**Hand-over note: take-out robot for injection moulding machines**

I visited an automation supplier who sells to builders of injection moulding machines. The builders bolt the robot to their own machine and ship the two as one line. He wants a top-entry take-out robot with three servo axes and an air-driven wrist, to lift sprues and mouldings out of the open mould. He expects to take 150 a year.

**What it must do**
- Strokes: 2,500 mm across the machine, 500 mm along it, 1,400 mm vertical. The wrist turns the tool 90 degrees.
- Speeds: 2 m/s across, 1.5 m/s along, 3 m/s vertical.
- Payload: 10 kg, tool included, centred up to 100 mm from the tool flange.
- Acceleration with that load: 15 m/s² vertical, 5 m/s² on the other two axes.
- Set-down repeats within 0.5 mm.
- A sprue gripper comes with it. Customers' suction tools go on the same flange and need two separate vacuum circuits.

**What it fits**
- Fixed platen: EUROMAP 18, four M20 on 280 x 175 mm, and no other support on the machine.
- Tool flange: ISO 9409-1-50-4-M6.
- Supply: air at 6 bar, and a separate control cabinet on 400 V.

**Room and weight**
- No more than 3.9 m long across the machine.
- No more than 2.6 m above the platen with the arm fully up, because of crane runways.
- No more than 900 mm behind the centre of the bolt pattern.
- No more than 450 kg as shipped. It travels whole on a pallet and is lifted by crane.

**Where it works**
- Round the clock, in oil mist and mould-release spray.
- If the electricity fails, the arm must not fall and the part must not drop.
- The moulding machine needs two-channel signals for "arm up" and "outside the mould" before it may close.

# The design

**What the mould and the platen ask for**

Estimated moving masses, payload included, are 34 kg on the vertical axis, 82 kg on the kick (the stroke along the machine) and 137 kg on the traverse. The worst place for the frame is the far end of the traverse, 2.25 m from the platen bolts. There the pedestal carries:
- beam: 225 kg x 9.81 x 1.0 m = 2.2 kN m
- carriage: 137 kg x 9.81 x 2.25 m = 3.0 kN m
- vertical drive at peak, 1.08 kN above the arm's weight, x 2.24 m = 2.4 kN m

That makes 7.6 kN m. With some 1.5 kN m across it from the kick, the S235 column sees about 33 N/mm², and the worst M20 bolt 7.6 / 0.56 + 1.5 / 0.35 = 18 kN, far below the preload of an 8.8 bolt.

**Hanging everything from one bolt pattern**

1. *One pedestal under the beam's left end.* A second support would need a stand on the builder's machine, which the brief rules out. The column is 200 x 150 x 8 mm tube between ground plates. Two flat-bar legs hold the beam on its pallet and then come off.

2. *A closed steel tube as beam, 200 x 150 x 8 mm, 3,440 mm long.* With the kick out, the load twists the beam as well as bending it. The tube's torsion constant is 4 x (192 x 142)² x 8 / 668 = 3.6 x 10⁷ mm⁴. The same wall slit open has 668 x 8³ / 3 = 1.1 x 10⁵, some 300 times softer. The tube alone dips 1.3 mm under the carriage at the far end, and the bar welded on top reduces that. The dip repeats, so taught positions absorb it.

3. *A 160 mm wide bar on top, ground after welding to 11.5 mm.* It gives rails and racks one true face. The rear rail and the racks lie against pins in it.

**Getting the arm in and out under a crane**

4. *A one-piece arm.* Fully up, the screw head on its cap stands 2,323 mm above the platen, inside 2.6 m. A telescopic arm would be lower, but adds a second guide and belt, with their play, for height that nobody needs.

5. *The arm is a 50 x 70 mm aluminium extrusion, 1,835 mm long and 8.2 kg.* A plain steel tube of that outline with 4 mm walls weighs 13 kg, and the vertical drive lifts every kilogram. The 12 mm wall under the rail holds its threads.

6. *A one-piece kick beam, 90 x 180 mm, in aluminium.* Drawn in, its cable chains reach 792 mm behind the bolt centre, inside 900 mm. The belt runs in a channel between the two rails.

7. *Head plate, two cheeks and two tie plates close to a box beside the arm.* The kick beam's side and the arm's guide blocks share one plane, so one flat cheek joins them.

**Three servo axes**

8. *Rack and pinion for the traverse.* A 40 mm ball screw with 40 mm lead needs 3,000 rpm for 2 m/s, but over 3.1 m it whirls by 1,150 rpm even with both ends clamped. The pinion has 32 teeth of module 2, which is 201 mm a turn, or 2.01 m/s at 600 rpm.

9. *Open toothed belts for kick and vertical.* The belt is clamped to both ends of the moving beam and wraps a 25-tooth pulley between two idlers. The motor stays on the slower body, and both axes share pulley, idlers and clamps.

| Axis | Needed at the brief's acceleration | Drive, rated / peak | Gearbox torque at peak, of 110 N m |
|---|---|---|---|
| Traverse | 137 x 5 = 685 N | 470 / 1,410 N | 45 N m |
| Kick | 82 x 5 = 410 N | 453 / 1,360 N | 54 N m |
| Vertical | 34 x (15 + 9.8) = 843 N | 472 / 1,417 N | 56 N m |

Holding the arm takes 334 N, below the vertical drive's rated force. Its brake holds 10 N m x 4 x 2π / 0.25 m = 1,005 N.

10. *Four long size 25 blocks under the carriage.* The rails are 100 mm apart. With the kick out and the vertical drive at peak, the tilting moment is about 1.5 kN m, so a block, with its share of the weight, sees about 9 kN against a rating of 32.7 kN.

11. *Buffers behind the limit switches.* The vertical axis brings 34 x 3² / 2 = 153 J to a 220 J damper, the kick 82 x 1.56² / 2 = 100 J to one of 160 J. Weight and a drive still pushing at peak add (1,417 + 334) x 0.022 = 39 J and 1,360 x 0.02 = 27 J. That leaves 28 J for the vertical motor's rotor, still to be worked out; if it brings more, the damper must be larger.

**Turning and holding the moulding**

12. *A 63 mm air cylinder beside the arm drives a rack on a 42 mm pinion shaft.* It gives 0.6 x 3,117 mm² x 21 mm x 0.85 = 33 N m. The payload's centre is 165 mm from the pivot: 16 N m at rest, 24 N m when the arm starts upward at 5 m/s². A 50 mm bore gives 21 N m and would give way; at the brief's 15 m/s² so would this one.

13. *A 50 mm parallel gripper with rubber pads.* Each jaw presses with 500 N. At a friction of 0.6 the pads hold 0.6 x 1,963 mm² x 0.85 x 0.6 = 601 N. The gripper with its adapter and check valve weighs about 0.9 kg, which leaves 9.1 kg for the moulding. A stop by the brake, 1,005 N on 34 kg, puts 9.1 x 29.6 = 269 N on the pads, less than half of what they hold. A 32 mm gripper is 0.3 kg lighter but holds only 246 N: hardly more than the 233 N it needs at 15 m/s², and less than the 278 N of such a stop. The drive must never stop the arm harder than the brake does, so its torque is limited to the brake's 10 N m whenever it slows the arm. In a power cut the motors are also shorted through resistors, which on the vertical axis would add to the brake. There an off-delay relay that needs no supply holds the short back for 0.5 s; once the brake has fallen in, it stops the arm from 3 m/s in 3 / (29.6 - 9.8) = 0.15 s.

**Lines, signals and a power cut**

14. *Eight lines run through the traverse chain:* three motor cables, three resolver cables, the bus and the air hose. Two chains at the kick's tail separate power and air from signals. A fourth feeds the arm, where a duct leads the tubes down.

15. *"Arm up" and "outside the mould" each have a switch with two safety outputs,* wired to the cabinet without passing the signal card.

16. *Without current the gripper valve stays where it is and the vacuum stays on,* so the part stays gripped while there is air. If the air fails too, a double pilot-operated check valve on the gripper keeps its air in. The shut-off valve then doesn't empty the gripper, so the check valve has a hand vent.

**Making 150 a year**
- Beam, column and bed: sawn from stock, welded, stress-relieved, then ground or drilled.
- Arm, kick beam and belt clamps: own extrusions. The arms alone use 275 m a year. Rail seats and shoulders are milled in one holding.
- Carriage bracket: sand-cast A356 with 1.5° draft and two ribs; only working faces are milled.
- Plates, cheeks, wrist housing and fingers: milled aluminium. Trays, hangers and clamp plates: laser-cut steel.
- Pinion and wrist shaft: turned and hobbed. Hood: vacuum-formed ABS.
- Bought: motors, gearboxes, rails, belts, pulleys, chains, buffers, switches, valves, cylinder and gripper.

**Order of assembly**
1. Weld and grind pedestal and beam; bolt them together and fit the legs.
2. Fit pins, rails and racks; run the blocks on; fit the stops with their lifting eyes.
3. Fit the carriage, then the kick drive with its belt threaded while both ends are free.
4. Slide the kick beam over the drive; fit its end plates and tension the belt.
5. Fit the vertical drive, arm, tie plates, clamps and cap.
6. Fit the bench-built wrist and gripper, then push the traverse drive into mesh on its slots.
7. Fit chains, valves, card and cables; close the hood.

For service, four screws free the hood, and each belt is tensioned by one screw with a lock nut.

**Check against the brief**
- Strokes, wrist angle and speeds: met (2.01, 1.56 and 3.0 m/s).
- Payload and acceleration: met with the tool down and dry pads, where 15 m/s² takes 9.1 x 24.8 = 226 N of the 601 N that the pads hold. **Missed with the tool swung up:** 15 m/s² takes 10 x 24.8 x 0.165 = 41 N m, and the wrist has 33 N m. Upward starts and downward stops are then limited to 5 m/s², but a stop by the brake still takes 10 x 29.6 x 0.165 = 49 N m. The wrist must get an 80 mm cylinder: 0.6 x 5,027 mm² x 21 mm x 0.85 = 54 N m. That one is some 20 mm wider, and the present one clears the arm by 1 mm and the head by 4 mm, so the housing must set it further out. It is also heavier, and needs stronger dampers. The gripper's pads lie 118 mm from the flange, so a part held in them is centred beyond the brief's 100 mm. With 9.1 kg there, the brake's stop takes about 52 of the 54 N m; swinging heavy ones up, and a stop by the brake with them up, are to be tested.
- Length: met, 3.46 m, counting the vertical motor at the end of travel. Height: met, 2.32 m. Rear: met, 0.79 m.
- Mass: not shown yet. The overall estimate is 390 kg with legs; adding up the links gives about 430 kg, just 20 kg under the limit and without the pallet. It is to be weighed with the larger cylinder, and the buyer asked whether the pallet counts; if it is over, the beam needs thinner walls. Lifting by the two eyes is to be proved with 1.5 times that load, 645 kg.
- Repeatability of 0.5 mm: to be tested. Pinion and rack are drawn with 0.3 mm of play, so the mesh must be set closer. A 5 m/s² kick with the arm down swings its foot 2 mm or more, so it needs time to settle.
- Platen, flange, supply (6 bar, 400 V motors), two vacuum circuits and two-channel signals: met.
- Power cut: met for the arm, and for a part at rest. On the move it is met with the tool down and dry pads: the brake's stop puts 269 N on pads that hold 601 N, and is to be tested. **Missed on the move with the tool swung up:** a heavy part then makes the wrist give way, as above. If the air fails too, the check valve keeps the gripper shut; for how long is to be tested.
- Oil mist and spray: wipers, sealed bearings and IP65 boxes are fitted; life to be worked out for round-the-clock cycles, and tested. The signal card stands bare under an open hood, and must be coated or boxed. Oily parts need gentler starts or another tool. To hold them in a stop by the brake, the gripper needs a friction of at least 269 / 1,001 = 0.27, to be measured on such parts.
- Also to be tested: the traverse buffers, which meet 277 J at full speed, besides the drive's push and its rotor, and need a type rated for all of it, and the wrist's upper damper. With an empty tool, the 80 mm cylinder's full torque over a 10 mm stroke alone brings it 54 N m x 0.24 rad = 13 J, and the present one takes 9 J. The stronger one must take this and the swing itself, which the flow controls must keep slow.

The model that follows still has the 63 mm wrist cylinder with its housing and dampers. Please hold its release until the larger cylinder is in, both limits on braking are set in the cabinet and the eyes have passed their proof, because a part or the whole robot could fall.

design.py (build123d, millimetres) builds the pieces and their assembly, and ends with product, the parts list, where each made piece names the folder of its shop programs. Its other words: bodies: what moves as one, the first standing still; joins: how the copies of a body hold; joints: a tree, each at 0 in the pose drawn; couples: gears, screws, belts and cables; cables: drawn only; order: each copy with the way it comes from, and how far; show: about six seconds of the product at work; stands: false if it is held, hung or bolted down; mounted: what a wall, door or bench holds; slings: cloth or cord fast to two bodies; part_of: the larger machine; yearly: how many are made in a year; spec: the ratings, loads, sizes and flows of such a product; drives: what moves each axis; tools: tool points with their payload; tolerances: datums, sizes and fits that matter, by piece. Part 1 of 5:

FILE: design.py
"""Top-entry take-out robot for injection moulding machines, with three servo axes and a pneumatic wrist.

x is the traverse, y the kick and z the vertical axis. The controller stands in a cabinet of its own and is left out.
"""
import math
from contextlib import contextmanager

from build123d import *


X, Y, Z = Vector(1, 0, 0), Vector(0, 1, 0), Vector(0, 0, 1)
UP = (Align.CENTER, Align.CENTER, Align.MIN)
DOWN = (Align.CENTER, Align.CENTER, Align.MAX)
LEAD_IN = 0.5

# Metric screws
PITCH = {3: 0.5, 4: 0.7, 5: 0.8, 6: 1, 8: 1.25, 10: 1.5, 16: 2, 20: 2.5}
FINE_PITCH = 1  # of the M12 switches and dampers
CLEAR = {3: 3.4, 4: 4.5, 5: 5.5, 6: 6.6, 8: 9, 10: 11, 16: 17.5, 20: 22}
HEAD = {3: 5.5, 4: 7, 5: 8.5, 6: 10, 8: 13, 10: 16, 16: 24, 20: 30}
BUTTON_HEAD = {3: 5.7, 4: 7.6, 5: 9.5, 6: 10.5}
SINK = {3: 6.5, 4: 8, 5: 10, 6: 11, 8: 15}
KEY = {3: 2.5, 4: 3, 5: 4, 6: 5, 8: 6, 10: 8, 16: 14, 20: 17}
SPANNER = {3: 5.5, 5: 8, 6: 10}
LOCKED = {(4, 8), (4, 16), (5, 8), (5, 10), (5, 16), (5, 25), (6, 12), (6, 16), (6, 20), (8, 16), (10, 20)}  # the sizes that clamp thin metal, plastic or a belt somewhere
STANDOFF_STUD = {3: 6, 5: 8, 6: 10}

TRAVERSE_RANGE = (-1680, 820)
KICK_RANGE = (0, 500)
VERTICAL_RANGE = (-1200, 200)
WRIST_RANGE = (0, 90)
JAW_STROKE = 8
LIMIT_TRIP, OVERTRAVEL, LIFT_OVERTRAVEL = 2, 10, 6  # from the end of a stroke to its limit switch, to its buffer, and to the vertical axis's buffer
PAYLOAD_KG = 10  # tool and mouldings, with their centre up to 100 from the tool plate

# Buffers of the kick and the vertical axis; rails and belt clamps leave room for their whole stroke
BUFFER = {"Buffer": (47, 41, 20, 160, 60), "Lift buffer": (50, 45, 22, 220, 75)}  # diameter, length, stroke, joules, grams
BUFFER_STUD = 12
BUFFER_POST_D, BUFFER_POST_L, BUFFER_POST_BAR = 48, 44, 8  # the last is the hole for a tommy bar

# Profile rails: width, height, waist, screw, hole, counterbore and its depth; block height, gap, width, length, steel length, holes, thread depth
RAIL_PITCH = 60
RAIL = {25: (23, 22, 16.6, 6, 7, 11, 9), 20: (20, 17.5, 14.6, 5, 6, 9.5, 8.5)}
BLOCK = {25: (40, 5.5, 48, 84, 58, (35, 35), 8), "25 long": (40, 5.5, 48, 104.6, 78.6, (50, 35), 8), 20: (30, 4.6, 44, 77.5, 50.5, (36, 32), 6)}
SHOULDER_H, SHOULDER_W, SEAT_STOCK = 3, 5.5, 1  # the edge that a rail is pushed against on an extrusion, and what is milled off the arm

# Traverse beam
BEAM_L, BEAM_W, BEAM_H, BEAM_R = 3440, 200, 150, 12
BEAM_WALL = 8
BEAM_TOP = 475  # the face of the rail bed
BED, SKIM = (3400, 160, 12), 0.5  # the bright flat bar that carries rails and racks, and what is ground off it after welding
BED_T = BED[2] - SKIM
DATUM_PIN, DATUM_DEPTH, DATUM_PITCH, DATUM_RACK_X = 6, 8, 300, (-380, 0, 380)  # the pins that the rear rail and the racks are pushed against
BEAM_UNDER = BEAM_TOP - BED_T - BEAM_H
EARTH_AT, EARTH_GLAND_Y, LUG = (160, 20), 12, (12, 1, 13, 13.5, 6.7)  # the lug's ring, thickness, neck, and its sleeve's length and diameter
END_PLATE_T = 3
TYPE_PLATE = (95, 45, 1)
TYPE_PLATE_X, TYPE_PLATE_Z = 1645, 24
TRAVERSE_RAIL_L, TRAVERSE_RAIL_Y = 3100, (-65, 35)
MODULE = 2
TOOTH_PITCH = math.pi * MODULE
BACKLASH = 0.15
RACK_SIDE, RACK_TEETH, RACK_COUNT, RACK_BACK_Y, RACK_HOLE_INSET, RACK_HOLE_EVERY = 24, 140, 3, 63, 9, 20
RACK_L = RACK_TEETH * TOOTH_PITCH
RACK_JOINT, RACK_HOLE_D = 0.6, 7  # room to set the pitch across a joint, with a piece of rack
RACK_TEETH_AHEAD = 142  # from the pinion to the right-hand end
STOP_Y = 25  # the lifting eyes stand over the centre of gravity, with the kick drawn in
STOP_FOOT = (100, 84, 10)
STOP_EYE = (92, 73, 20)
STOP_EYE_RIM, STOP_EYE_POST = 15, 20
STOP_BUFFER_D, STOP_BUFFER_TIP_D, STOP_BUFFER_L, STOP_BUFFER_STUD = 42, 30, 60, 13

# Pedestal under the beam's left end
PEDESTAL_X = -1000
FOOT = (400, 300, 25 - SKIM)
PEDESTAL_HEAD = (400, 200, 20 - SKIM)
PAD = (400, 160, 20 - SKIM)
COLUMN = (200, 150, 8)
COLUMN_H = BEAM_UNDER - FOOT[2] - PEDESTAL_HEAD[2] - PAD[2]
PEDESTAL_VENT = 40
PLATEN_HOLES = [(x, y) for x in (-140, 140) for y in (-87.5, 87.5)]  # EUROMAP 18, 280 x 175 for M20
PEDESTAL_HOLES = [(x, y) for x in (-172, -130, 130, 172) for y in (-50, 50)]
PEDESTAL_DOWELS = [(-150, 0), (150, 0)]

# Shipping legs: they hold the beam on its pallet, and come off once it stands on the moulding machine
LEG_X, LEG_W, LEG_T, LEG_R, LEG_REACH, LEG_GAP = 1030, 100, 8, 10, 480, 20
LEG_EDGE = 0.5  # the rolled edges of the flat bar
LEG_TOP_HOLES = [(-28, -36), (28, -36)]
LEG_FOOT_HOLES = [(-30, -425), (30, -425)]

# Carriage
CARRIAGE_X, CARRIAGE_L, CARRIAGE_T = 430, 550, 20
CARRIAGE_FRONT, CARRIAGE_BACK = -106, 170
TRAVERSE_BLOCK, TRAVERSE_BLOCK_X = "25 long", (-200, 20)  # the two pairs stand to each side of the bracket and share its load
CARRIAGE_Z = BEAM_TOP + BLOCK[TRAVERSE_BLOCK][0]
DECK = CARRIAGE_Z + CARRIAGE_T
PINION_TEETH, PINION_W, PINION_HUB_D, PINION_L = 32, 22, 40, 44
PINION_X = 252
PINION_Y = RACK_BACK_Y + RACK_SIDE - MODULE + MODULE * PINION_TEETH / 2
MOTOR_PLATE = (-97, 46, 52, 15)  # left and right of the pinion, half width, thickness
MOTOR_PLATE_HOLES = [(x, y) for x in (-84, -58) for y in (-33, 33)]
MESH_TRAVEL = 3
CHAMBER_R, CHAMBER_WALL, CHAMBER_H, CHAMBER_LEFT, CHAMBER_FRONT, CHAMBER_SUMP = 42, 5, 60, -90, -14, 9
CHAMBER_HOLES = [(-81, -5), (-81, 17)]
FELT_TEETH, FELT_BORE, FELT_DROP, FELT_STUD, OIL_INLET = 17, 12, 16, 12, (15, -8)  # the felt gear that oils the pinion
FELT_X = -MODULE * (PINION_TEETH + FELT_TEETH) / 2

# Kick beam, an extrusion with a belt channel between its rails
KICK_X, KICK_Z = 395, 700
KICK_W, KICK_H, KICK_TAIL, KICK_NOSE = 90, 180, -680, 250
KICK_WALL, KICK_LAND, CHANNEL_DEPTH, CHANNEL_H, KICK_CORNER = 6, 16, 25, 100, 4
KICK_RAIL_L, KICK_RAIL_Y, KICK_RAIL_Z = 840, -215, 73
KICK_PORT_Z = 78
KICK_DRIVE_Y, KICK_BLOCK_Y = 35, 90
TAIL_T, HEAD_T, END_PLATE_LEFT = 12, 20, -67
KICK_BUFFER_AT = (-40, 15)

# Cast bracket that carries the kick's blocks and drive
BRACKET_T, BRACKET_W, BRACKET_H, BRACKET_FOOT, BRACKET_FOOT_T, BRACKET_RIB_T, BRACKET_RIB_H = 20, 244, 260, 100, 22, 12, 200
BRACKET_DRAFT, BRACKET_FILLET, BRACKET_EDGE = 1.5, 5, 10
BRACKET_FLATS, BRACKET_FLAT_H = 240, 52  # across the two flats for the buffers' posts, and their height
BRACKET_HOLES = [(x, y) for x in (-84, -36) for y in (-58, 0, 58)]
BRACKET_DOWELS = [(-60, -105), (-60, 105)]

# Head and vertical arm
ARM_X, ARM_Y, ARM_BOTTOM, ARM_L, ARM_W, ARM_D, ARM_CORNER = 420, 400, 265, 1835, 50, 70, 4
ARM_WALL, ARM_BACK_WALL, ARM_LAND = 4, 6, 12
ARM_PORTS = [(x, y) for x in (-18.5, 18.5) for y in (-28.5, 28.5)]
CAP_HOLES = ARM_PORTS + [(ARM_PORTS[2][0], -15.5)]  # two screws hold the corner that the buffer lifts
ARM_DOWELS = [(19, -12), (19, 12)]  # they go through the foot into the wrist
ARM_RAIL_L = 1720
ARM_BLOCK_Z = (540, 710)
CAP_T, CAP_EAR, ARM_FOOT_T = 15, (85, -5), 15
ARM_BUFFER_AT, STRIKER = (58, -58), 25  # where the buffers meet cap and foot, and how far these reach round that place
LIFT_DRIVE_Z = 676
CHEEK_T, DRIVE_CHEEK_FRONT, DRIVE_CHEEK_NOSE = 20, 331, 355
TIE_PLATE_T, TIE_PLATE_HORN = 15, (450, 364)  # two tie plates close head plate and cheeks to a box; the horn's left and front edge
GUIDE_CHEEK_BACK, GUIDE_CHEEK_KNEE, GUIDE_CHEEK_FRONT, GUIDE_CHEEK_LOBE = 155, 322, 442, (373, 508)
DUCT = (35, 50, 2)
DUCT_FROM, DUCT_TO, DUCT_SCREWS = 200, 1035, (250, 615, 985)
CHAIN_BRACKET_T, CHAIN_BRACKET_Z, CHAIN_BRACKET_GUSSET = 6, (970, 1355), 70
POST_T, POST_TOP, POST_KNEE, POST_FOOT, POST_LEFT = 8, 375, 225, 46, -92
POST_SPACER_W, POST_SPACER_H, POST_SCREWS, POST_SCREW_PITCH = 30, 44, (-36, 67), 22

# Servo motors: frame, length, spigot, bolt circle, shaft, screw, brake length
MOTOR = {"Traverse": (88, 305, 80, 100, 14, 6, 0), "Kick": (88, 220, 80, 100, 14, 6, 0), "Vertical": (105, 290, 95, 115, 19, 8, 40)}
MOTOR_FLANGE, MOTOR_WALL, MOTOR_SHAFT_L, MOTOR_SHIELD, MOTOR_TAIL, MOTOR_BEARING = 10, 7, 35, 22, 45, (20, 42, 12)
MOTOR_SOCKET, MOTOR_SOCKET_L, MOTOR_PLUG_L, MOTOR_PLUG_APART = (18, 25), 35, 55, 36  # off the housing and off its end
ROTOR_SHARE, RESOLVER = 0.58, (20.6, 52, 22)
MOTOR_GRAMS = {"Traverse": (1900, 3600, 1700), "Kick": (1450, 2200, 1050), "Vertical": (2300, 4000, 1900)}  # housing, stator, rotor
BRAKE_TORQUE = 10  # N m
MOTOR_TORQUE = {"Traverse": 3.2, "Kick": 2.4, "Vertical": 5}  # N m rated; three times that at peak
# Planetary gearboxes: ratio, length, collar and tip of the output shaft
GEARBOX = {"Traverse": (5, 170, 29, 72), "Kick": (8, 140, 22, 59), "Vertical": (4, 140, 22, 59)}
GEARBOX_D, GEARBOX_BODY, GEARBOX_SPIGOT, GEARBOX_CIRCLE, GEARBOX_SHAFT, GEARBOX_RING = 80, 90, 60, 70, 20, 64
GEARBOX_BEARING, GEARBOX_PLANETS, GEARBOX_EFFICIENCY = (30, 55, 17), (-80, -58), 0.94  # two 32006 taper roller bearings carry the belt's pull
HUB_D, HUB_L, HUB_SCREW, HUB_SLIT = 46, 40, (15, 8, 18), 1.5
SHAFT_CAP_D, SHAFT_CAP_T = 26, 4
SHAFT_KEY = (6, 28, 3.5, 2.8)  # DIN 6885: width, length, depth in the shaft and in the hub

# Omega belt drives with T10 belts, alike on the kick and the vertical axis
BELT_DRIVES, BELT_W = ("Kick", "Vertical"), 32
BELT_PITCH, BELT_BACK, BELT_CORD, BELT_TOOTH = 10, 2, 0.93, (5.3, 3.5, 2.5)
BELT_PLANE = 27  # from the plate that carries the idlers
PULLEY_TEETH, PULLEY_W, PULLEY_FLANGE_D, PULLEY_FLANGE_T = 25, 34, 84, 1.5
IDLER_D, IDLER_W, IDLER_OFFSET, IDLER_SPIGOT, IDLER_PRESS = 60, 38, 73, (12, 8), 0.015
BEARING = {6003: (17, 35, 10, 22.8), 6005: (25, 47, 12, 32)}
IDLER_JOURNAL, WRIST_JOURNAL, SPIGOT_PLAY = BEARING[6003][0] - 0.01, BEARING[6005][0] + 0.01, 0.02  # g6 for a ring that stands still, m5 for one that turns
CLAMP_TEETH, CLAMP_W, CLAMP_T, CLAMP_DRAW_DROP = 9, 48, 18, 10
CLAMP_L = CLAMP_TEETH * BELT_PITCH
CLAMP_GROOVE, CLAMP_FLANK, CLAMP_ROUND = (3.5, 2.7), 20, 0.5  # the T10 gap: its floor and depth, the angle of its flanks, and the radius of its corners
CLAMP_PLATE_L, CLAMP_PLATE_T, CLAMP_PIN_Y, CLAMP_PIN_DEPTH = 86, 5, -16, 10
CLAMP_HOLES = [(x, y) for x in (18, 46, 74) for y in (-18.5, 18.5)]  # the screws also keep the belt from moving sideways

# Energy chains: width, height, bend radius, links in the bend, in the fixed and in the moving run, kind
CHAIN = {"Traverse": (100, 44, 105, 6, 8, 16, "open"), "Power": (112, 36, 119, 8, 7, 5, "closed"),
         "Signal": (75, 36, 119, 8, 7, 5, "open"), "Vertical": (75, 35, 90, 7, 16, 4, "divided")}
CHAIN_WALL, CHAIN_LAP, CHAIN_RIM, TONGUE_T, TONGUE_L, TONGUE_HOLE = 1.2, 0.5, 10, 2, 32, 18
GRIP_T, GRIP_H = 4, 8  # the strain relief at each end of a chain: its thickness, and its height over the cables' middle
TRAVERSE_LOOP = (-505, -165, 302)
KICK_LOOP_Y, POWER_CHAIN_X, SIGNAL_CHAIN_X = -655, 426, 132
LIFT_LOOP_X, LIFT_LOOP_Z = 277, 1620
TRAY_X, TRAY_T, TRAY_LIPS, TRAY_PLAY = (-1400, -30), 2, (24, 56), 5
TRAY_TOOLING_HOLES = [(25, -95), (25, -19)]  # they hold the tray's far end down while its edges are broken
HANGER_X, HANGER_W, HANGER_T, HANGER_BOTTOM, HANGER_SCREW_Z = (-1340, -650, -65, 100, 220), 60, 4, 150, 210
KICK_TRAY_T, KICK_TRAY_TAIL, KICK_TRAY_NOSE, KICK_TRAY_FLANGE = 6, -620, -262, (170, 385)
CARRIER_T, CARRIER_WEB, CARRIER_END, CARRIER_BOTTOM = 5, (420, 510), 680, 332
BAR_T, BAR_W, BAR_STANDOFF = 5, 62, 40

# Boxes and fittings
BASE_BOX, BASE_BOX_X, BASE_BOX_Z = (200, 100, 120), 160, 175
TERMINAL_BOX, TERMINAL_BOX_X, TERMINAL_BOX_Z = (160, 100, 80), 600, 370
BOX_WALL, BOX_LID, BOX_POST = 3, 8, 8
TERMINAL_STRIP, TERMINAL_GLAND_Y, TERMINAL_GLAND_X, TERMINAL_GLAND_Z = (100, 66, 45), 27, 45, 40
SOCKET_DEPTH = 14
BASE_GLAND_Y, BASE_GLAND_PITCH, BASE_GLAND_DROP = -202, 13, 30  # the glands stand by turns in two rows
SHUT_OFF = (40, 40, 44)
FILTER_AT, FILTER_SIDE, FILTER_HOLES = (190, -272, 100), 50, [(-38, 84), (38, 84)]
DISTRIBUTOR, DISTRIBUTOR_AT, DISTRIBUTOR_PLUG_L, DISTRIBUTOR_GLAND = (50, 82, 40), (200, -52), 20, (15, 25)
DISTRIBUTOR_SOCKETS = [(y, z) for z in (10, 25) for y in (-6, -36, -16, -26)][:7]
LIFT_DISTRIBUTOR_AT = (-425, 10)  # under the hood
LUBRICATOR_AT, LUBRICATOR_OUTLET = (252, -70), (25, 0, 30)
VALVE_BLOCK, VALVE_BLOCK_AT, VALVE_PORTS = (140, 80, 40), (0, -20), (-58, -30, -12, 6, 24, 42, 60)
EJECTOR, EJECTOR_AT, EJECTOR_PORT, EJECTOR_TAPS = (15, 76, 19), [(29, 162), (47, 162)], (44, 13), (12, -14)  # the last: silencer and vacuum switch
BLOW_PORT_D, BLOW_PORT_L, BLOW_ROW, BLOW_TAP = 9, 8, 33, -1.5  # the blow-off ports: their row on the valve block, and their place on an ejector
SENSOR_D, SENSOR_L, SENSOR_STUD = 12, 28, 4  # vacuum and pressure switches
PLUG, PLUG_AT, PLUG_GLAND = (50, 90, 60), (-110, 307), (24, 30)
CARD, CARD_AT, CARD_STANDOFF = (120, 80, 1.6), (-260, 0), 10
CARD_HOLES = [(x, y) for x in (-55, 55) for y in (-35, 35)]
CARD_PLUGS = {"bus": (-38, 30.5), "valves": (36, 30.5), "wrist": (0, 30.5), "vacuum 1": (-26, -30.5), "vacuum 2": (0, -30.5), "pressure": (26, -30.5)}

# Switches and their cams
CAM_W, CAM_T, CAM_HOLE_INSET, SWITCH_GAP, SWITCH_OUTLET, SWITCH_BOOT = 12, 4, 12, 2.5, 64, 10
CAM = {"Switch cam": (60, 2), "Arm cam": (240, 2), "Zone cam": (790, 3)}  # length, screws
CAM_LEAD = LIMIT_TRIP + CAM["Switch cam"][0] / 2
TRIPS = {name: (high + CAM_LEAD, low - CAM_LEAD) for name, (low, high) in (("Traverse", TRAVERSE_RANGE), ("Kick", KICK_RANGE), ("Vertical", VERTICAL_RANGE))}
TRAVERSE_SWITCHES = [(140, -32), (-30, -32), (100, -15), (70, 2)]  # limit, limit, home, outside the mould
KICK_SWITCHES = [(-60, 38), (60, 38), (50, -38)]  # limit, limit, home
LIFT_SWITCHES = [(-27, 595), (27, 610), (27, 640), (-27, 655)]  # limit, arm up, home, limit
INTERLOCKS = {("Traverse", 3), ("Vertical", 1)}  # outside the mould and arm up: these let the mould close
TRAVERSE_HOME_X, ZONE_FROM, KICK_HOME_Y, ARM_CAM_Z = -1050, -220, 45, 235

# Hood: its rim (y, z, corner radius) about the kick beam's axis, and for the side that starts at each corner the radius and the lean of its crown
HOOD_RIM = [(-735, -118, 16), (318, -106, 50), (318, 140, 125), (-365, 150, 40), (-425, 124, 40), (-590, 124, 30)]
HOOD_CROWN = [(100, 25), (90, 25), (120, 60), (120, 60), (120, 60), (100, 8)]
HOOD_STANDOFF, HOOD_GAP, HOOD_T, HOOD_BLEND = 50, 1, 3, 12
HOOD_DEPTH = HOOD_STANDOFF - HOOD_GAP + HOOD_T
HOOD_CREASES, HOOD_CREASE_DRAFT, HOOD_CREASE_R = [(43, -78, -1), (14, 130, 1)], 35, 6  # a step along the lower and the upper side: its floor, its foot, and its side
HOOD_HOLES = [(y, z) for y in (-480, 100) for z in (-55, 35)]
HOOD_HOLE_D = 6.5  # wide, for the plastic to grow
HOOD_NOTCH, HOOD_NOTCH_Y, HOOD_NOTCH_DEPTH = (125, 188, 7), 215, 36

# Wrist, about its pivot. Its cylinder stands beside the arm, out of the way of the mould halves
WRIST_LEFT, WRIST_RIGHT, WRIST_BACK, WRIST_FRONT, WRIST_BOTTOM, WRIST_TOP, WRIST_CORNER = -100, 31, -66, 44, -49, 45, 36
WRIST_DECK, WRIST_STEP, WRIST_WAIST = 60, -26, (-40, 27, 8.5)  # the cylinder's seat and its edge; the recess in the back: floor, half height, radius
WRIST_TEETH, WRIST_FACE, WRIST_GEAR_X = 21, 20, -64
WRIST_RACK_D, WRIST_RACK_Y, WRIST_RACK_END, WRIST_RACK_GAPS = 20, -27, -7, range(-1, 8)
WRIST_STROKE = math.radians(WRIST_RANGE[1]) * MODULE * WRIST_TEETH / 2
WRIST_HOLES, WRIST_POCKET = [(x, y) for y in (-56, 36) for x in (-9, 9)], (42, 14, 6)  # the pocket's width, depth and corner
WRIST_COVER_T, WRIST_COVER_D, WRIST_COVER_BORE, WRIST_COVER_CIRCLE, WRIST_COVER_GAP = 4, 70, 40, 58, 3
CYLINDER_SIDE, CYLINDER_L, CYLINDER_HOLES, CYLINDER_ROD, CYLINDER_SHOULDER = 75.5, 89, 56.5, 16, 8  # ISO 21287
CYLINDER_BORE, CYLINDER_STROKE, CYLINDER_SPARE, CYLINDER_END, CYLINDER_PORT = 63, 40, 3.5, 12, 8.2  # the spare stroke lets the dampers be the stops
FLOW_OUTLET, FITTING_L = (22, 12), 19
AIR_BAR, WRIST_EFFICIENCY = 6, 0.85
SWIVEL_T, SWIVEL_R, SWIVEL_BASE, SWIVEL_BORE, SWIVEL_DROP = 12, 20, 60, 20, 53
TOOL_PLATE, TOOL_PLATE_T = ((-122, 50), (WRIST_BACK, 50)), 12
TOOL_CIRCLE, TOOL_REGISTER = 50, 31.5  # ISO 9409-1-50-4-M6
TOOL_FACE = SWIVEL_DROP + TOOL_PLATE_T
VACUUM_PORTS = [(-113, -42), (-113, 42)]
DAMPER_D, DAMPER_L, DAMPER_AT = 12, 55, ((-45, -56), (-22, 35))  # under the housing for 0 degrees, in its front for 90

# Gripper. Its pads hold the payload in a stop by the vertical axis's brake, with a friction of 0.6
ADAPTER_D, ADAPTER_T = 78, 10
GRIPPER, JAW, JAW_X, JAW_PINION_R, JAW_GUIDE = (42, 28, 71), (8, 14, 17), 13, 4, 11  # the last is half the width of the jaws' T-slot
GRIPPER_BORE, GRIPPER_BLOCK, GRIPPER_PORTS, GRIPPER_SWITCH_Z, GRIPPER_EFFICIENCY = 50, (78, 56), (-12, -28), -19, 0.85  # the cylinder block's depth and height
GRIPPER_SINK, GRIPPER_DOWEL_DEPTH = 15.5, 6
CHECK_VALVE, CHECK_HOLES = (44, 34, 18), [(-16, 0), (16, 0)]  # it lies on the gripper's ports
FINGER_L, FINGER_W, FINGER_T, FINGER_SHANK, FINGER_CRANK = 48, 14, 7, 9, (-19.5, -24.5)  # short enough to pass over the shipping legs' feet
FINGER_PAD, PAD_SEAT, PAD_LIP, PAD_PLAY = (20, FINGER_W, 3), 1, 2, 0.2  # a pad is bonded into a slot, whose lower lip takes the load

# Leads: diameter, lane in the traverse chain
TRUNK = {"air": (10, -205), "Vertical power": (11, -193), "Vertical resolver": (8, -182), "Kick power": (10, -171), "Kick resolver": (8, -160),
         "bus": (11, -149.5), "Traverse power": (10, -138), "Traverse resolver": (8, -126)}
TUBE_D, LEAD_D, BUS_D, MASTER_D, CABLE_BEND = 6, 4, 9, 8, 3.5  # the bend's radius in diameters
TIE_STRAP, TIE_HEAD, TIE_EYE = (3.6, 1.2), (4.6, 8.8, 6.4), (4.4, 1.8)
BUNDLE = {"Bus tie": (9, 9), "Wrist tie": (7, 7), "Trunk tie": (30, 11), "Lead tie": (19, 4), "Motor tie": (12, 23)}  # what a cable tie is drawn round: width, height

# Stations: where the pieces' origins lie in the product
BEAM_AT = Pos(0, 0, BEAM_UNDER + BEAM_H / 2)
BED_AT = Pos(0, 0, BEAM_TOP)
CARRIAGE_AT = Pos(CARRIAGE_X, 0, CARRIAGE_Z)
BRACKET_AT = Pos(KICK_X - BLOCK[20][0], KICK_DRIVE_Y, DECK)
KICK_AT = Pos(KICK_X, 0, KICK_Z)
TAIL_AT = KICK_AT * Pos(0, KICK_TAIL, 0)
HEAD_AT = KICK_AT * Pos(0, KICK_NOSE, 0)
DRIVE_CHEEK_AT = Pos(ARM_X - BELT_PLANE, ARM_Y - ARM_D / 2 - CLAMP_T - BELT_BACK - IDLER_D / 2, LIFT_DRIVE_Z)
GUIDE_CHEEK_AT = Pos(KICK_X + KICK_W, ARM_Y, KICK_Z)
HEAD_TOP, HEAD_BOTTOM = KICK_Z + KICK_H / 2, ARM_BOTTOM + VERTICAL_RANGE[1] + LIFT_OVERTRAVEL + BUFFER["Lift buffer"][1] + TIE_PLATE_T
TIE_PLATE_AT = {1: Pos(ARM_X, ARM_Y, HEAD_TOP), -1: Pos(ARM_X, ARM_Y, HEAD_BOTTOM)}
HOOD_AT = KICK_AT * Pos(KICK_W + HOOD_GAP, 0, 0)
ARM_AT = Pos(ARM_X, ARM_Y, ARM_BOTTOM)
WRIST_AT = ARM_AT * Pos(0, 0, -ARM_FOOT_T - WRIST_TOP)
TOOL_AT = WRIST_AT * Pos(0, 0, -TOOL_FACE)


# ---------------------------------------------------------------- features

def frame(origin, z, x=None):
    return Plane(origin=origin, x_dir=x, z_dir=z).location


def spots(way, points):
    """Places on a face that looks along way."""
    return [frame(point, way) for point in points]


def level(points, z=0):
    return spots(Z, [(x, y, z) for x, y in points])


def under(points, z=0):
    return spots(-Z, [(x, y, z) for x, y in points])


def circle_of(diameter, count=4, first=45):
    turns = [math.radians(first + 360 * k / count) for k in range(count)]
    return [(diameter / 2 * math.cos(a), diameter / 2 * math.sin(a)) for a in turns]


def lifted(places, height):
    return [place * Pos(0, 0, height) for place in places]


def opposite(places, thickness=0):
    """The same holes, seen from the far side of a plate, or from the piece that lies on it."""
    return [place * Pos(0, 0, -thickness) * Rot(180, 0, 0) for place in places]


def within(station, places):
    return [station * place for place in places]


def seen_from(station, places):
    return [station.inverse() * place for place in places]


def drill(places, diameter, depth):
    with Locations(*places):
        Cylinder(diameter / 2, depth, align=DOWN, mode=Mode.SUBTRACT)


def tap(places, size, depth, pitch=None):
    """A blind thread, drilled three pitches deeper."""
    pitch = pitch or PITCH[size]
    drill(places, size, depth)
    drill(places, size - pitch, depth + 3 * pitch)


def counterbore(places, size, sunk, depth):
    drill(places, CLEAR[size], depth)
    drill(places, SINK[size], sunk)


def funnel(places, diameter, depth):
    with Locations(*places):
        Cone(diameter / 2, diameter / 2 + depth, depth, align=DOWN, mode=Mode.SUBTRACT)


def countersink(places, size, depth):
    drill(places, CLEAR[size], depth)
    funnel(places, CLEAR[size], (2.24 * size - CLEAR[size]) / 2)


def seat(places, diameter, depth):
    """An H7 bore with a lead-in."""
    drill(places, diameter, depth)
    funnel(places, diameter, LEAD_IN)


def hole_and_slot(places, diameter, depth):
    """For two dowels: the second runs in a slot that points at the first."""
    first, second = places
    seat([first], diameter, depth)
    with BuildSketch(Plane(second.position, first.position - second.position, second.z_axis.direction)) as slot:
        SlotCenterToCenter(2, diameter)
    extrude(slot.sketch, amount=-depth, mode=Mode.SUBTRACT)


def block(xs, ys, zs, mode=Mode.ADD):
    with Locations([tuple(sum(span) / 2 for span in (xs, ys, zs))]):
        Box(*(abs(span[1] - span[0]) for span in (xs, ys, zs)), mode=mode)


def rod(diameter, start, end, at=Location(), mode=Mode.ADD):
    with Locations(at * Pos(0, 0, min(start, end))):
        Cylinder(diameter / 2, abs(end - start), align=UP, mode=mode)


def outline(corners, mode=Mode.ADD):
    """A polygon in the running sketch; a corner's third number is its radius."""
    points = [Vector(corner[:2]) for corner in corners]
    if sum(a.cross(b).Z for a, b in zip(points, points[1:] + points[:1])) < 0:
        corners, points = corners[::-1], points[::-1]
    face = Face(Wire.make_polygon(points))
    for corner, point in zip(corners, points):
        if len(corner) > 2 and corner[2]:
            face = face.fillet_2d(corner[2], [face.vertices().sort_by_distance(point)[0]])
    add(face, mode=mode)


def folded(points, thickness, radius):
    """The section of a folded sheet whose middle runs through the points, with square bends."""
    points = [Vector(point) for point in points]
    ways = [(b - a).normalized() for a, b in zip(points, points[1:])]
    sides = []
    for side in (1, -1):
        left = [Z.cross(way) * side * thickness / 2 for way in ways]
        bends = [(*tuple(point + left[k] + left[k + 1])[:2], radius + thickness * (ways[k].cross(ways[k + 1]).Z * side < 0)) for k, point in enumerate(points[1:-1])]
        sides.append([tuple(points[0] + left[0])[:2], *bends, tuple(points[-1] + left[-1])[:2]])
    outline(sides[0] + sides[1][::-1])


def turned(profile):
    """Revolves a profile of (radius, z) about z."""
    with BuildSketch(Plane.XZ) as section:
        outline(profile)
    revolve(section.sketch, axis=Axis.Z)


def gear(teeth, phase=0):
    """Involute teeth of 20 degrees in the running sketch; a tooth points along x, turned by phase."""
    pitch_r = MODULE * teeth / 2
    base, tip, root = pitch_r * math.cos(math.radians(20)), pitch_r + MODULE, pitch_r - 1.25 * MODULE
    involute = lambda r: math.tan(math.acos(base / r)) - math.acos(base / r)
    half = lambda r: (TOOTH_PITCH / 2 - BACKLASH) / (2 * pitch_r) + involute(pitch_r) - involute(max(r, base))
    point = lambda r, a: Vector(r * math.cos(a), r * math.sin(a))
    low = max(base, root)
    radii = [low + (tip - low) * (k / 4) ** 1.5 for k in range(5)]
    edges = []
    for k in range(teeth):
        a, step = math.radians(phase) + 2 * math.pi * k / teeth, 2 * math.pi / teeth
        edges += [Edge.make_spline([point(r, a + side * half(r)) for r in radii]) for side in (-1, 1)]
        edges.append(Edge.make_three_point_arc(point(tip, a - half(tip)), point(tip, a), point(tip, a + half(tip))))
        edges.append(Edge.make_three_point_arc(point(root, a + half(root)), point(root, a + step / 2), point(root, a + step - half(root))))
        if low > root:
            edges += [Edge.make_line(point(root, a + side * half(root)), point(low, a + side * half(low))) for side in (-1, 1)]
    add(Face(Wire(edges)))


def rack_gaps(centres, pitch_line, way):
    """Tooth gaps in the running sketch, along its x; the teeth point toward way times its y."""
    half = lambda height: (TOOTH_PITCH / 2 + BACKLASH) / 2 + height * math.tan(math.radians(20))
    gap = [(side * half(height), pitch_line + way * height) for side, height in ((-1, -1.25 * MODULE), (1, -1.25 * MODULE), (1, 1.1 * MODULE), (-1, 1.1 * MODULE))]
    with Locations(*[(centre, 0) for centre in centres]):
        outline(gap)


# ---------------------------------------------------------------- places that pieces share

def rail_holes(length):
    count = int((length - 16) // RAIL_PITCH) + 1
    return [(k - (count - 1) / 2) * RAIL_PITCH for k in range(count)]


def rail_feet(rails, length):
    return [rail * Pos(x, 0, 0) for rail in rails for x in rail_holes(length)]


def block_holes(blocks, model):
    height, *_, (along, across), _ = BLOCK[model]
    return [place * Pos(i * along / 2, j * across / 2, height) for place in blocks for i in (-1, 1) for j in (-1, 1)]


def cam_holes(piece):
    length, count = CAM[piece]
    return [(length - 2 * CAM_HOLE_INSET) * (k / (count - 1) - 0.5) for k in range(count)]


def cam_feet(cams):
    return [cam * Pos(x, 0, 0) for piece, places in cams.items() for cam in places for x in cam_holes(piece)]


def bundle_middle(piece):
    """From a cable tie's screw to the middle of what it holds; the cables run along y."""
    width, height = BUNDLE[piece]
    return Vector(-TIE_EYE[0] - TIE_HEAD[0] - width / 2, 0, (TIE_HEAD[2] + TIE_STRAP[1] + height) / 2)


def tie(piece, foot, up, toward):
    """A cable tie whose bundle lies over a point of a face, with its screw toward one side."""
    return piece, frame(foot, up, toward) * Pos(-bundle_middle(piece).X, 0, 0)


def tie_holes(host):
    return [place for _, place in TIES[host]]


def chain_pitch(name):
    _, _, radius, links, *_ = CHAIN[name]
    return 2 * radius * math.sin(math.pi / (2 * links))


def chain_end(name, moving):
    return CHAIN[name][4 + moving] * chain_pitch(name)


def chain_outside(name):
    return CHAIN[name][2] + CHAIN[name][1] / 2


def tongue_holes(name, moving, outward=False):
    """On the face of a chain's end tongue that bears on its support: the outer face, or the inner one."""
    side = 1 if moving else -1
    y = side * (chain_outside(name) - TONGUE_T * outward)
    points = [(chain_end(name, moving) + TONGUE_HOLE, y, z * (CHAIN[name][0] / 2 - 12)) for z in (-1, 1)]
    return within(CHAIN_AT[name], spots(Y * (side if outward else -side), points))


def idler_places(name):
    """On the inner face of the plate that carries the gearbox."""
    return [DRIVE_AT[name] * Pos(side * IDLER_OFFSET, 0, CHEEK_T) for side in (-1, 1)]


def gearbox_holes(name):
    return within(DRIVE_AT[name], level(circle_of(GEARBOX_CIRCLE)))


def gearbox_seat(face, thickness):
    """The register, shaft hole and sunk screw holes for a gearbox whose shaft runs along the place's z."""
    seat(opposite([face]), GEARBOX_SPIGOT, 4)
    drill(opposite([face]), 36, thickness)
    counterbore(within(face, level(circle_of(GEARBOX_CIRCLE), thickness)), 6, 7, thickness)


def idler_seats(places):
    seat(places, IDLER_SPIGOT[0], IDLER_SPIGOT[1] + 2)
    drill(places, CLEAR[8], CHEEK_T)


def belt_length_to(u):
    """Pitch length from the top of the pulley to a place on a straight run."""
    return math.copysign((PULLEY_R + IDLER_R) * BELT_WRAP + BELT_SPAN + abs(u) - IDLER_OFFSET, u)


def belt_phase(name):
    """Pitch length from the top of the pulley to the next tooth: the fixed clamp sets it."""
    fixed = BELT_ENDS[name][0]
    return belt_length_to(fixed - math.copysign(BELT_PITCH / 2, fixed)) % BELT_PITCH


def clamp_ends(name):
    """The tails of the fixed clamp and of the tensioning one, which stands 5 to 15 off its end plate."""
    fixed, plate = BELT_ENDS[name]
    way = math.copysign(1, plate)
    nearest = plate - 5 * way
    return fixed, nearest - way * (way * (belt_length_to(nearest - way * BELT_PITCH / 2) - belt_phase(name)) % BELT_PITCH)


def clamp_gap(name):
    return abs(BELT_ENDS[name][1] - clamp_ends(name)[1])


def clamp_places(name):
    return [DRIVE_AT[name] * frame((u, BELT_LAND, CHEEK_T + BELT_PLANE), Y, X * -math.copysign(1, u)) for u in clamp_ends(name)]


def draw_holes(name):
    """Where the clamps' draw screws meet the inner faces of the end plates, looking outward."""
    return [DRIVE_AT[name] * frame((u, BELT_LAND - CLAMP_DRAW_DROP, CHEEK_T + BELT_PLANE), X * math.copysign(1, u)) for u in BELT_ENDS[name]]


def tie_screws(way, *hosts):
    """On the upper (1) or lower (-1) edges of the plates that a tie plate joins."""
    return spots(Z * way, [(x, y, TIE_PLATE_AT[way].position.Z) for host in hosts or TIE_PLATE_HOLES for x, y in TIE_PLATE_HOLES[host]])


PINION_AT = CARRIAGE_AT * Pos(PINION_X, PINION_Y, 0)
DRIVE_AT = {"Traverse": PINION_AT * frame((0, 0, CARRIAGE_T + MOTOR_PLATE[3]), -Z, X),
            "Kick": BRACKET_AT * frame((-BRACKET_T, 0, KICK_Z - DECK), X, Y),
            "Vertical": DRIVE_CHEEK_AT * frame((-CHEEK_T, 0, 0), X, Z)}
MOTOR_AT = {name: DRIVE_AT[name] * Pos(0, 0, -GEARBOX[name][1]) * Rot(0, 0, turn) for name, turn in (("Traverse", 0), ("Kick", 180), ("Vertical", 0))}
PULLEY_R, IDLER_R = PULLEY_TEETH * BELT_PITCH / (2 * math.pi), IDLER_D / 2 + BELT_BACK - BELT_CORD  # to the belt's cords
BELT_WRAP = math.asin((PULLEY_R + IDLER_R) / IDLER_OFFSET)  # to each side of the pulley's top
BELT_SPAN = IDLER_OFFSET * math.cos(BELT_WRAP)  # from the pulley to an idler
BELT_LAND = -IDLER_D / 2 - BELT_BACK  # from the pulley's axis to the land between the teeth of the straight runs
BELT_ENDS = {"Kick": (KICK_NOSE - KICK_DRIVE_Y, KICK_TAIL - KICK_DRIVE_Y), "Vertical": (ARM_BOTTOM - LIFT_DRIVE_Z, ARM_BOTTOM + ARM_L - LIFT_DRIVE_Z)}
CHAIN_AT = {"Traverse": frame(TRAVERSE_LOOP, -Y, X),
            "Power": frame((POWER_CHAIN_X, KICK_LOOP_Y, KICK_Z), X, Y),
            "Signal": frame((SIGNAL_CHAIN_X, KICK_LOOP_Y, KICK_Z), X, Y),
            "Vertical": frame((LIFT_LOOP_X, ARM_Y + ARM_D / 2 - chain_outside("Vertical"), LIFT_LOOP_Z), X, -Z)}

TRAVERSE_RAILS = [Pos(0, y, BEAM_TOP) for y in TRAVERSE_RAIL_Y]
TRAVERSE_BLOCKS = [rail * Pos(CARRIAGE_X + x, 0, 0) for rail in TRAVERSE_RAILS for x in TRAVERSE_BLOCK_X]
KICK_RAILS = [frame((KICK_X, KICK_RAIL_Y, KICK_Z + side * KICK_RAIL_Z), -X, Y) for side in (-1, 1)]
KICK_BLOCKS = [rail * Pos(KICK_DRIVE_Y - KICK_RAIL_Y + side * KICK_BLOCK_Y, 0, 0) for rail in KICK_RAILS for side in (-1, 1)]
ARM_RAILS = [ARM_AT * frame((ARM_W / 2, 0, ARM_RAIL_L / 2), X, Z)]
ARM_BLOCKS = [frame((ARM_X + ARM_W / 2, ARM_Y, z), X, Z) for z in ARM_BLOCK_Z]
RACKS = [Pos(CARRIAGE_X + PINION_X + RACK_TEETH_AHEAD * TOOTH_PITCH - (k + 0.5) * RACK_L, RACK_BACK_Y, BEAM_TOP) for k in range(RACK_COUNT)]
RACK_HOLES = [((k + 0.5) * RACK_HOLE_EVERY * TOOTH_PITCH - RACK_L / 2, RACK_HOLE_INSET) for k in range(RACK_TEETH // RACK_HOLE_EVERY)]
DATUM_PINS = level([(k * DATUM_PITCH, TRAVERSE_RAIL_Y[1] - (RAIL[25][0] + DATUM_PIN) / 2) for k in range(-5, 6)], BEAM_TOP) + [rack * Pos(x, -DATUM_PIN / 2, 0) for rack in RACKS for x in DATUM_RACK_X]
STOP_X = CARRIAGE_X + CARRIAGE_L / 2 + TRAVERSE_RANGE[1] + OVERTRAVEL + STOP_BUFFER_L + STOP_EYE[0] / 2
STOPS = [Pos(side * STOP_X, STOP_Y, BEAM_TOP) * Rot(0, 0, turn) for side, turn in ((1, 0), (-1, 180))]
STOP_HOLES = [(x, y) for x in (-32, 32) for y in (-28, 28)]
STOP_BUFFER_SEAT = frame((-STOP_EYE[0] / 2, 0, CARRIAGE_Z + CARRIAGE_T / 2 - BEAM_TOP - STOP_FOOT[2] - 5), -X)
END_PLATES = [BEAM_AT * frame((side * BEAM_L / 2, 0, 0), X * side, Y) for side in (1, -1)]
END_PLATE_HOLES = [(x, y * (BEAM_H - BEAM_WALL) / 2) for x in (-70, 70) for y in (-1, 1)]
LEGS = [Pos(LEG_X, 0, 0) * Rot(0, 0, turn) for turn in (0, 180)]
LOW_RUN, HIGH_RUN = (TRAVERSE_LOOP[2] + side * CHAIN["Traverse"][2] for side in (-1, 1))
TRAY_BACK = TRAVERSE_LOOP[1] + CHAIN["Traverse"][0] / 2 + TRAY_PLAY + TRAY_T
TRAY_AT = Pos(TRAY_X[0], TRAY_BACK, TRAVERSE_LOOP[2] - chain_outside("Traverse") - TRAY_T)
HANGERS = [Pos(x, TRAY_BACK, BEAM_UNDER) for x in HANGER_X]
HANGER_TOP_HOLES = under([(-16, 42), (16, 42)])
HANGER_WEB_HOLES = spots(Y, [(x, HANGER_T, HANGER_SCREW_Z - BEAM_UNDER) for x in (-16, 16)])
TRAY_HOLES = [hanger * hole for hanger in HANGERS[:3] for hole in HANGER_WEB_HOLES]
BASE_BOX_HOLES = [hanger * hole for hanger in HANGERS[3:] for hole in HANGER_WEB_HOLES]
TRAVERSE_CAMS = [(CARRIAGE_X + x + trip, y) for (x, y), trip in zip(TRAVERSE_SWITCHES, TRIPS["Traverse"])] + [(TRAVERSE_HOME_X, TRAVERSE_SWITCHES[2][1])]
KICK_CAMS = [(KICK_DRIVE_Y + y - trip, z) for (y, z), trip in zip(KICK_SWITCHES, TRIPS["Kick"])] + [(KICK_HOME_Y, KICK_SWITCHES[2][1])]
LIFT_CAMS = [(y, z - ARM_BOTTOM - trip) for (y, z), trip in zip(LIFT_SWITCHES[::3], TRIPS["Vertical"])]
CAMS = {"frame": {"Switch cam": level(TRAVERSE_CAMS, BEAM_TOP), "Zone cam": level([(ZONE_FROM + k * CAM["Zone cam"][0], TRAVERSE_SWITCHES[3][1]) for k in (0.5, 1.5)], BEAM_TOP)},
        "kick": {"Switch cam": [KICK_AT * frame((CHANNEL_DEPTH, y, z), -X, Y) for y, z in KICK_CAMS]},
        "arm": {"Switch cam": [ARM_AT * frame((ARM_W / 2, y, z), X, Z) for y, z in LIFT_CAMS], "Arm cam": [ARM_AT * frame((ARM_W / 2, LIFT_SWITCHES[1][0], ARM_CAM_Z), X, Z)]}}
SWITCHES = {"Traverse": [frame((CARRIAGE_X + x, y, BEAM_TOP + CAM_T + SWITCH_GAP), Z, -Y) for x, y in TRAVERSE_SWITCHES],
            "Kick": [frame((KICK_X + CHANNEL_DEPTH - CAM_T - SWITCH_GAP, KICK_DRIVE_Y + y, KICK_Z + z), -X, Z * math.copysign(1, z)) for y, z in KICK_SWITCHES],
            "Vertical": [frame((ARM_X + ARM_W / 2 + CAM_T + SWITCH_GAP, ARM_Y + y, z), X, -Y) for y, z in LIFT_SWITCHES]}
SWITCH_SEAT = {"Traverse": DECK - BEAM_TOP - CAM_T - SWITCH_GAP, "Kick": CHANNEL_DEPTH + BLOCK[20][0] + BRACKET_T - CAM_T - SWITCH_GAP, "Vertical": BLOCK[25][0] + CHEEK_T - CAM_T - SWITCH_GAP}
SWITCH_REACH = {"Traverse": SWITCH_OUTLET, "Kick": SWITCH_OUTLET + 20, "Vertical": SWITCH_OUTLET}
KICK_TRAY_AT = Pos(KICK_TRAY_FLANGE[0], CARRIAGE_FRONT, KICK_Z - chain_outside("Power"))
KICK_TRAY_HOLES = spots(-Y, [(x, CARRIAGE_FRONT, CARRIAGE_Z + CARRIAGE_T / 2) for x in (195, 280, 365)])
CARRIER_AT = Pos(CARRIER_WEB[0], CARRIAGE_FRONT, DECK)
CARRIER_HOLES = spots(-Y, [(x, CARRIAGE_FRONT, CARRIAGE_Z + CARRIAGE_T / 2) for x in (435, 465, 495)])
TERMINAL_BOX_AT = frame((TERMINAL_BOX_X, CARRIAGE_FRONT - CARRIER_T, TERMINAL_BOX_Z), -Y, X)
TERMINAL_BOX_HOLES = [(x, y) for x in (-58, 58) for y in (-24, 24)]
BASE_BOX_AT = frame((BASE_BOX_X, TRAY_BACK, BASE_BOX_Z), -Y, X)
FILTER_SEATS = [(x + FILTER_AT[0] - BASE_BOX_X, z + FILTER_AT[2] - BASE_BOX_Z) for x, z in FILTER_HOLES]
FILTER_INLET = frame((FILTER_SIDE / 2, 0, FILTER_SIDE / 2), X)
DISTRIBUTOR_HOLES = [(0, -47), (0, 47)]
LUBRICATOR_HOLES = [(0, -25), (0, 25)]
BAR_AT = KICK_AT * Pos(0, KICK_LOOP_Y + chain_end("Power", True) + 2, KICK_H / 2 + BAR_STANDOFF)
BAR_HOLES = [(KICK_LAND / 2, BAR_W - 10), (KICK_W - KICK_LAND / 2, BAR_W - 10)]
KICK_PORTS = [(x, z) for x in (KICK_LAND / 2, KICK_W - KICK_LAND / 2) for z in (-KICK_PORT_Z, KICK_PORT_Z)]
GUIDE_CHEEK_HOLES = spots(X, [(KICK_X + KICK_W, y, KICK_Z + z) for y in (170, 215) for z in (-74, 74)])
GUIDE_CHEEK_DOWELS = spots(X, [(KICK_X + KICK_W, KICK_NOSE + HEAD_T / 2, KICK_Z + z) for z in (-50, 50)])
DRIVE_CHEEK_HOLES = spots(-Y, [(ARM_X - BELT_PLANE - CHEEK_T / 2, KICK_NOSE, KICK_Z + z) for z in (-140, -110, -15, 40)])
DRIVE_CHEEK_DOWELS = spots(Y, [(ARM_X - BELT_PLANE - CHEEK_T / 2, KICK_NOSE + HEAD_T, KICK_Z + z) for z in (-80, 62)])
TIE_PLATE_HOLES = {"Head plate": [(x, KICK_NOSE + HEAD_T / 2) for x in (420, 460)], "Drive cheek": [(ARM_X - BELT_PLANE - CHEEK_T / 2, y) for y in (290, 321)],
                   "Guide cheek": [(KICK_X + KICK_W + CHEEK_T / 2, y) for y in (332, 355)]}
KICK_BUFFER_SEATS = [frame((KICK_X + KICK_BUFFER_AT[0], KICK_DRIVE_Y + side * BRACKET_FLATS / 2, KICK_Z + KICK_BUFFER_AT[1]), Y * side, X) for side in (1, -1)]
LIFT_BUFFER_SEATS = [TIE_PLATE_AT[way] * frame((*ARM_BUFFER_AT, way * TIE_PLATE_T), Z * way, X) for way in (1, -1)]
POST_GAP = KICK_NOSE - CHAIN_AT["Vertical"].position.Y + chain_outside("Vertical")
POST_AT = HEAD_AT * Pos(0, -POST_GAP, 0)
POST_SPACER_AT = HEAD_AT * frame((POST_SCREWS[0], 0, POST_SCREWS[1]), -Y, Z)
POST_HOLES = [(side * POST_SCREW_PITCH / 2, 0) for side in (-1, 1)]
SIDE_AT = frame((KICK_X + KICK_W, 0, KICK_Z), X, Y)  # the kick beam's face under the hood
LIFT_DISTRIBUTOR = SIDE_AT * Pos(*LIFT_DISTRIBUTOR_AT) * Rot(0, 0, 90)
VALVE_HOLES = [(x, y) for x in (-76, 76) for y in (-25, 25)]
PRESSURE_TAP = frame((-VALVE_BLOCK[0] / 2, -16, VALVE_BLOCK[2] / 2), -X)
EJECTORS = [KICK_AT * Pos(x, y, KICK_H / 2) for x, y in EJECTOR_AT]
EJECTOR_HOLES = [(0, -33), (0, 33)]
BLOW_OUTLETS, BLOW_INLET = spots(Y, [(x, VALVE_BLOCK[1] / 2, BLOW_ROW) for x in VALVE_PORTS[1:3]]), Pos(0, BLOW_TAP, EJECTOR[2])
PLUG_PLACE = POST_AT * frame((PLUG_AT[0], -POST_T, PLUG_AT[1]), -Y, X)
PLUG_HOLES = [(-30, 50), (30, -50)]
CHAIN_BRACKET_HOLES = spots(Y, [(x, ARM_D / 2, z) for x, _ in ARM_PORTS[::2] for z in (1005, 1320)])
EARTH_STUD = frame((*EARTH_AT, BEAM_UNDER), -Z, -Y)
TIES = {"Kick beam": [tie(piece, (KICK_X + 65, CARD_AT[0] + CARD_PLUGS[plug][0], KICK_Z + KICK_H / 2), Z, way) for piece, plug, way in (("Bus tie", "bus", -Y), ("Wrist tie", "wrist", Y))]
        + [tie("Trunk tie", (KICK_X + 14, y, KICK_Z + KICK_H / 2), Z, X) for y in (-165, -10)] + [tie("Lead tie", (KICK_X + KICK_W, y, KICK_Z - 74), X, Z) for y in (-160, 89)],
        "Kick tray": [tie("Trunk tie", (340, TRUNK["Kick power"][1], KICK_TRAY_AT.position.Z), Z, -Y)],
        "Chain carrier": [tie("Motor tie", (480, CARRIAGE_FRONT - CARRIER_T, 495), -Y, -X)]}
DUCT_HOLES = spots(-X, [(-ARM_W / 2, 0, z) for z in DUCT_SCREWS])
CYLINDER_AT = WRIST_AT * frame((WRIST_GEAR_X, WRIST_RACK_Y, WRIST_DECK + CYLINDER_L), -Z, -Y)
CYLINDER_SCREWS = [(x * CYLINDER_HOLES / 2, y * CYLINDER_HOLES / 2) for x in (-1, 1) for y in (-1, 1)]
WRIST_SIDES = [frame((WRIST_RIGHT, 0, 0), X, Y), frame((WRIST_LEFT, 0, 0), -X, Y)]
WRIST_RACK_START = WRIST_DECK - CYLINDER_SHOULDER - CYLINDER_SPARE
DAMPERS = [frame((*DAMPER_AT[0], -SWIVEL_DROP), -Z), frame((DAMPER_AT[1][0], SWIVEL_DROP, DAMPER_AT[1][1]), Y)]

DAMPER_MOUTHS = [frame((*DAMPER_AT[0], WRIST_BOTTOM), -Z), frame((DAMPER_AT[1][0], WRIST_FRONT, DAMPER_AT[1][1]), Y)]
DAMPER_THREADS = (-WRIST_WAIST[1] - WRIST_BOTTOM, DAMPER_L - 4)
SWIVELS = [Pos((side * Pos(0, 0, WRIST_COVER_T + WRIST_COVER_GAP + SWIVEL_T / 2)).position) for side in WRIST_SIDES]
SWIVEL_HOLES = [(0, -19), (0, 19)]
CLAMP_DRAW = frame((0, 0, -CLAMP_DRAW_DROP), -X)
CLAMP_PIN = frame((0, CLAMP_PIN_Y, -CLAMP_DRAW_DROP), -X)  # the guide pin that keeps the kick's tensioning clamp from turning
FELT_AT = PINION_AT * Pos(FELT_X, 0, 0)
GRIPPER_HOLES, GRIPPER_DOWELS = [(0, -31), (0, 31)], [(0, -18), (0, 18)]
GRIPPER_AT = TOOL_AT * Pos(0, 0, -ADAPTER_T)
CHECK_SEAT = frame((-GRIPPER[0] / 2, 0, sum(GRIPPER_PORTS) / 2), -X, Y)  # on the gripper
CHECK_PORTS = [(0, sum(GRIPPER_PORTS) / 2 - z) for z in GRIPPER_PORTS]
GRIPPER_SWITCH = frame((0, -GRIPPER_BLOCK[0] / 2 - 3, GRIPPER_SWITCH_Z), -Y)
JAWS = [GRIPPER_AT * Rot(0, 0, turn) * Pos(JAW_X, 0, -GRIPPER[2]) for turn in (0, 180)]
FINGER_HOLES = spots(X, [(JAW[0] / 2, 0, z) for z in (-5.5, -13.5)])
FINGER_END = -FINGER_L - 1
PAD_AT = frame((JAW_STROKE - JAW_X + FINGER_PAD[2], 0, FINGER_END + PAD_LIP + (FINGER_PAD[0] + PAD_PLAY) / 2), -X, Z)  # on the floor of its slot


# ---------------------------------------------------------------- frame

def make_traverse_beam():
    here = lambda places: seen_from(BEAM_AT, places)
    with BuildPart() as beam:
        with BuildSketch(Plane.YZ):
            RectangleRounded(BEAM_W, BEAM_H, BEAM_R)
            RectangleRounded(BEAM_W - 2 * BEAM_WALL, BEAM_H - 2 * BEAM_WALL, BEAM_R - BEAM_WALL, mode=Mode.SUBTRACT)
        extrude(amount=BEAM_L / 2, both=True)
        drill(here([hanger * hole for hanger in HANGERS for hole in HANGER_TOP_HOLES] + [EARTH_STUD]), 6, BEAM_WALL)
        drill(here([leg * hole for leg in LEGS for hole in under(LEG_TOP_HOLES, BEAM_UNDER)]), 8, BEAM_WALL)
        tap(here([plate * hole for plate in END_PLATES for hole in level(END_PLATE_HOLES)]), 4, 10)
    return beam.part


def make_rail_bed():
    here = lambda places: seen_from(BED_AT, places)
    with BuildPart() as bed:
        Box(*BED[:2], BED_T, align=DOWN)
        drill(here(cam_feet(CAMS["frame"])), 4, BED_T)
        drill(here(rail_feet(TRAVERSE_RAILS, TRAVERSE_RAIL_L) + [rack * hole for rack in RACKS for hole in level(RACK_HOLES)]), 6, BED_T)
        drill(here([stop * hole for stop in STOPS for hole in level(STOP_HOLES)]), 10, BED_T)
        seat(here(DATUM_PINS), DATUM_PIN, DATUM_DEPTH)
    return bed.part


def make_beam_end_plate():
    with BuildPart() as plate:
        with BuildSketch():
            RectangleRounded(BEAM_W, BEAM_H, BEAM_R)
        extrude(amount=END_PLATE_T)
        drill(level(END_PLATE_HOLES, END_PLATE_T), CLEAR[4], END_PLATE_T)
    return plate.part


def make_type_plate():
    with BuildPart() as plate:
        with BuildSketch():
            RectangleRounded(*TYPE_PLATE[:2], 3)
        extrude(amount=TYPE_PLATE[2])
    return plate.part


def flat_plate(size, holes, diameter, vent=0):
    with BuildPart() as plate:
        with BuildSketch():
            RectangleRounded(*size[:2], 10)
        extrude(amount=size[2])
        drill(level(holes, size[2]), diameter, size[2])
        if vent:
            drill(level([(0, 0)], size[2]), vent, size[2])
    return plate.part


def make_beam_pad():
    with BuildPart() as pad:
        add(flat_plate(PAD, PEDESTAL_HOLES, 16))
        seat(under(PEDESTAL_DOWELS), 8, 13)
    return pad.part


def make_pedestal_foot():
    return flat_plate(FOOT, PLATEN_HOLES, CLEAR[20], PEDESTAL_VENT)


def make_pedestal_head():
    with BuildPart() as head:
        add(flat_plate(PEDESTAL_HEAD, PEDESTAL_HOLES, CLEAR[16], PEDESTAL_VENT))
        seat(under(PEDESTAL_DOWELS), 8, PEDESTAL_HEAD[2])
    return head.part


def make_pedestal_column():
    width, depth, wall = COLUMN
    with BuildPart() as column:
        with BuildSketch():
            RectangleRounded(width, depth, 2 * wall)
            RectangleRounded(width - 2 * wall, depth - 2 * wall, wall, mode=Mode.SUBTRACT)
        extrude(amount=COLUMN_H)
    return column.part


def make_shipping_leg():
    web, top = -(BEAM_W - LEG_T) / 2, BEAM_UNDER - LEG_T / 2
    with BuildPart() as leg:
        with BuildSketch(Plane.YZ):
            folded([(-LEG_REACH, LEG_T / 2), (web, LEG_T / 2), (web, top), (-LEG_GAP / 2, top)], LEG_T, LEG_R)
        extrude(amount=LEG_W / 2, both=True)
        fillet([edge for side in leg.faces().filter_by(Axis.X) for edge in side.edges() if abs(edge.length - LEG_T) > 0.01], LEG_EDGE)
        drill(level(LEG_TOP_HOLES, BEAM_UNDER), CLEAR[8], LEG_T)
        drill(level(LEG_FOOT_HOLES, LEG_T), CLEAR[10], LEG_T)
    return leg.part
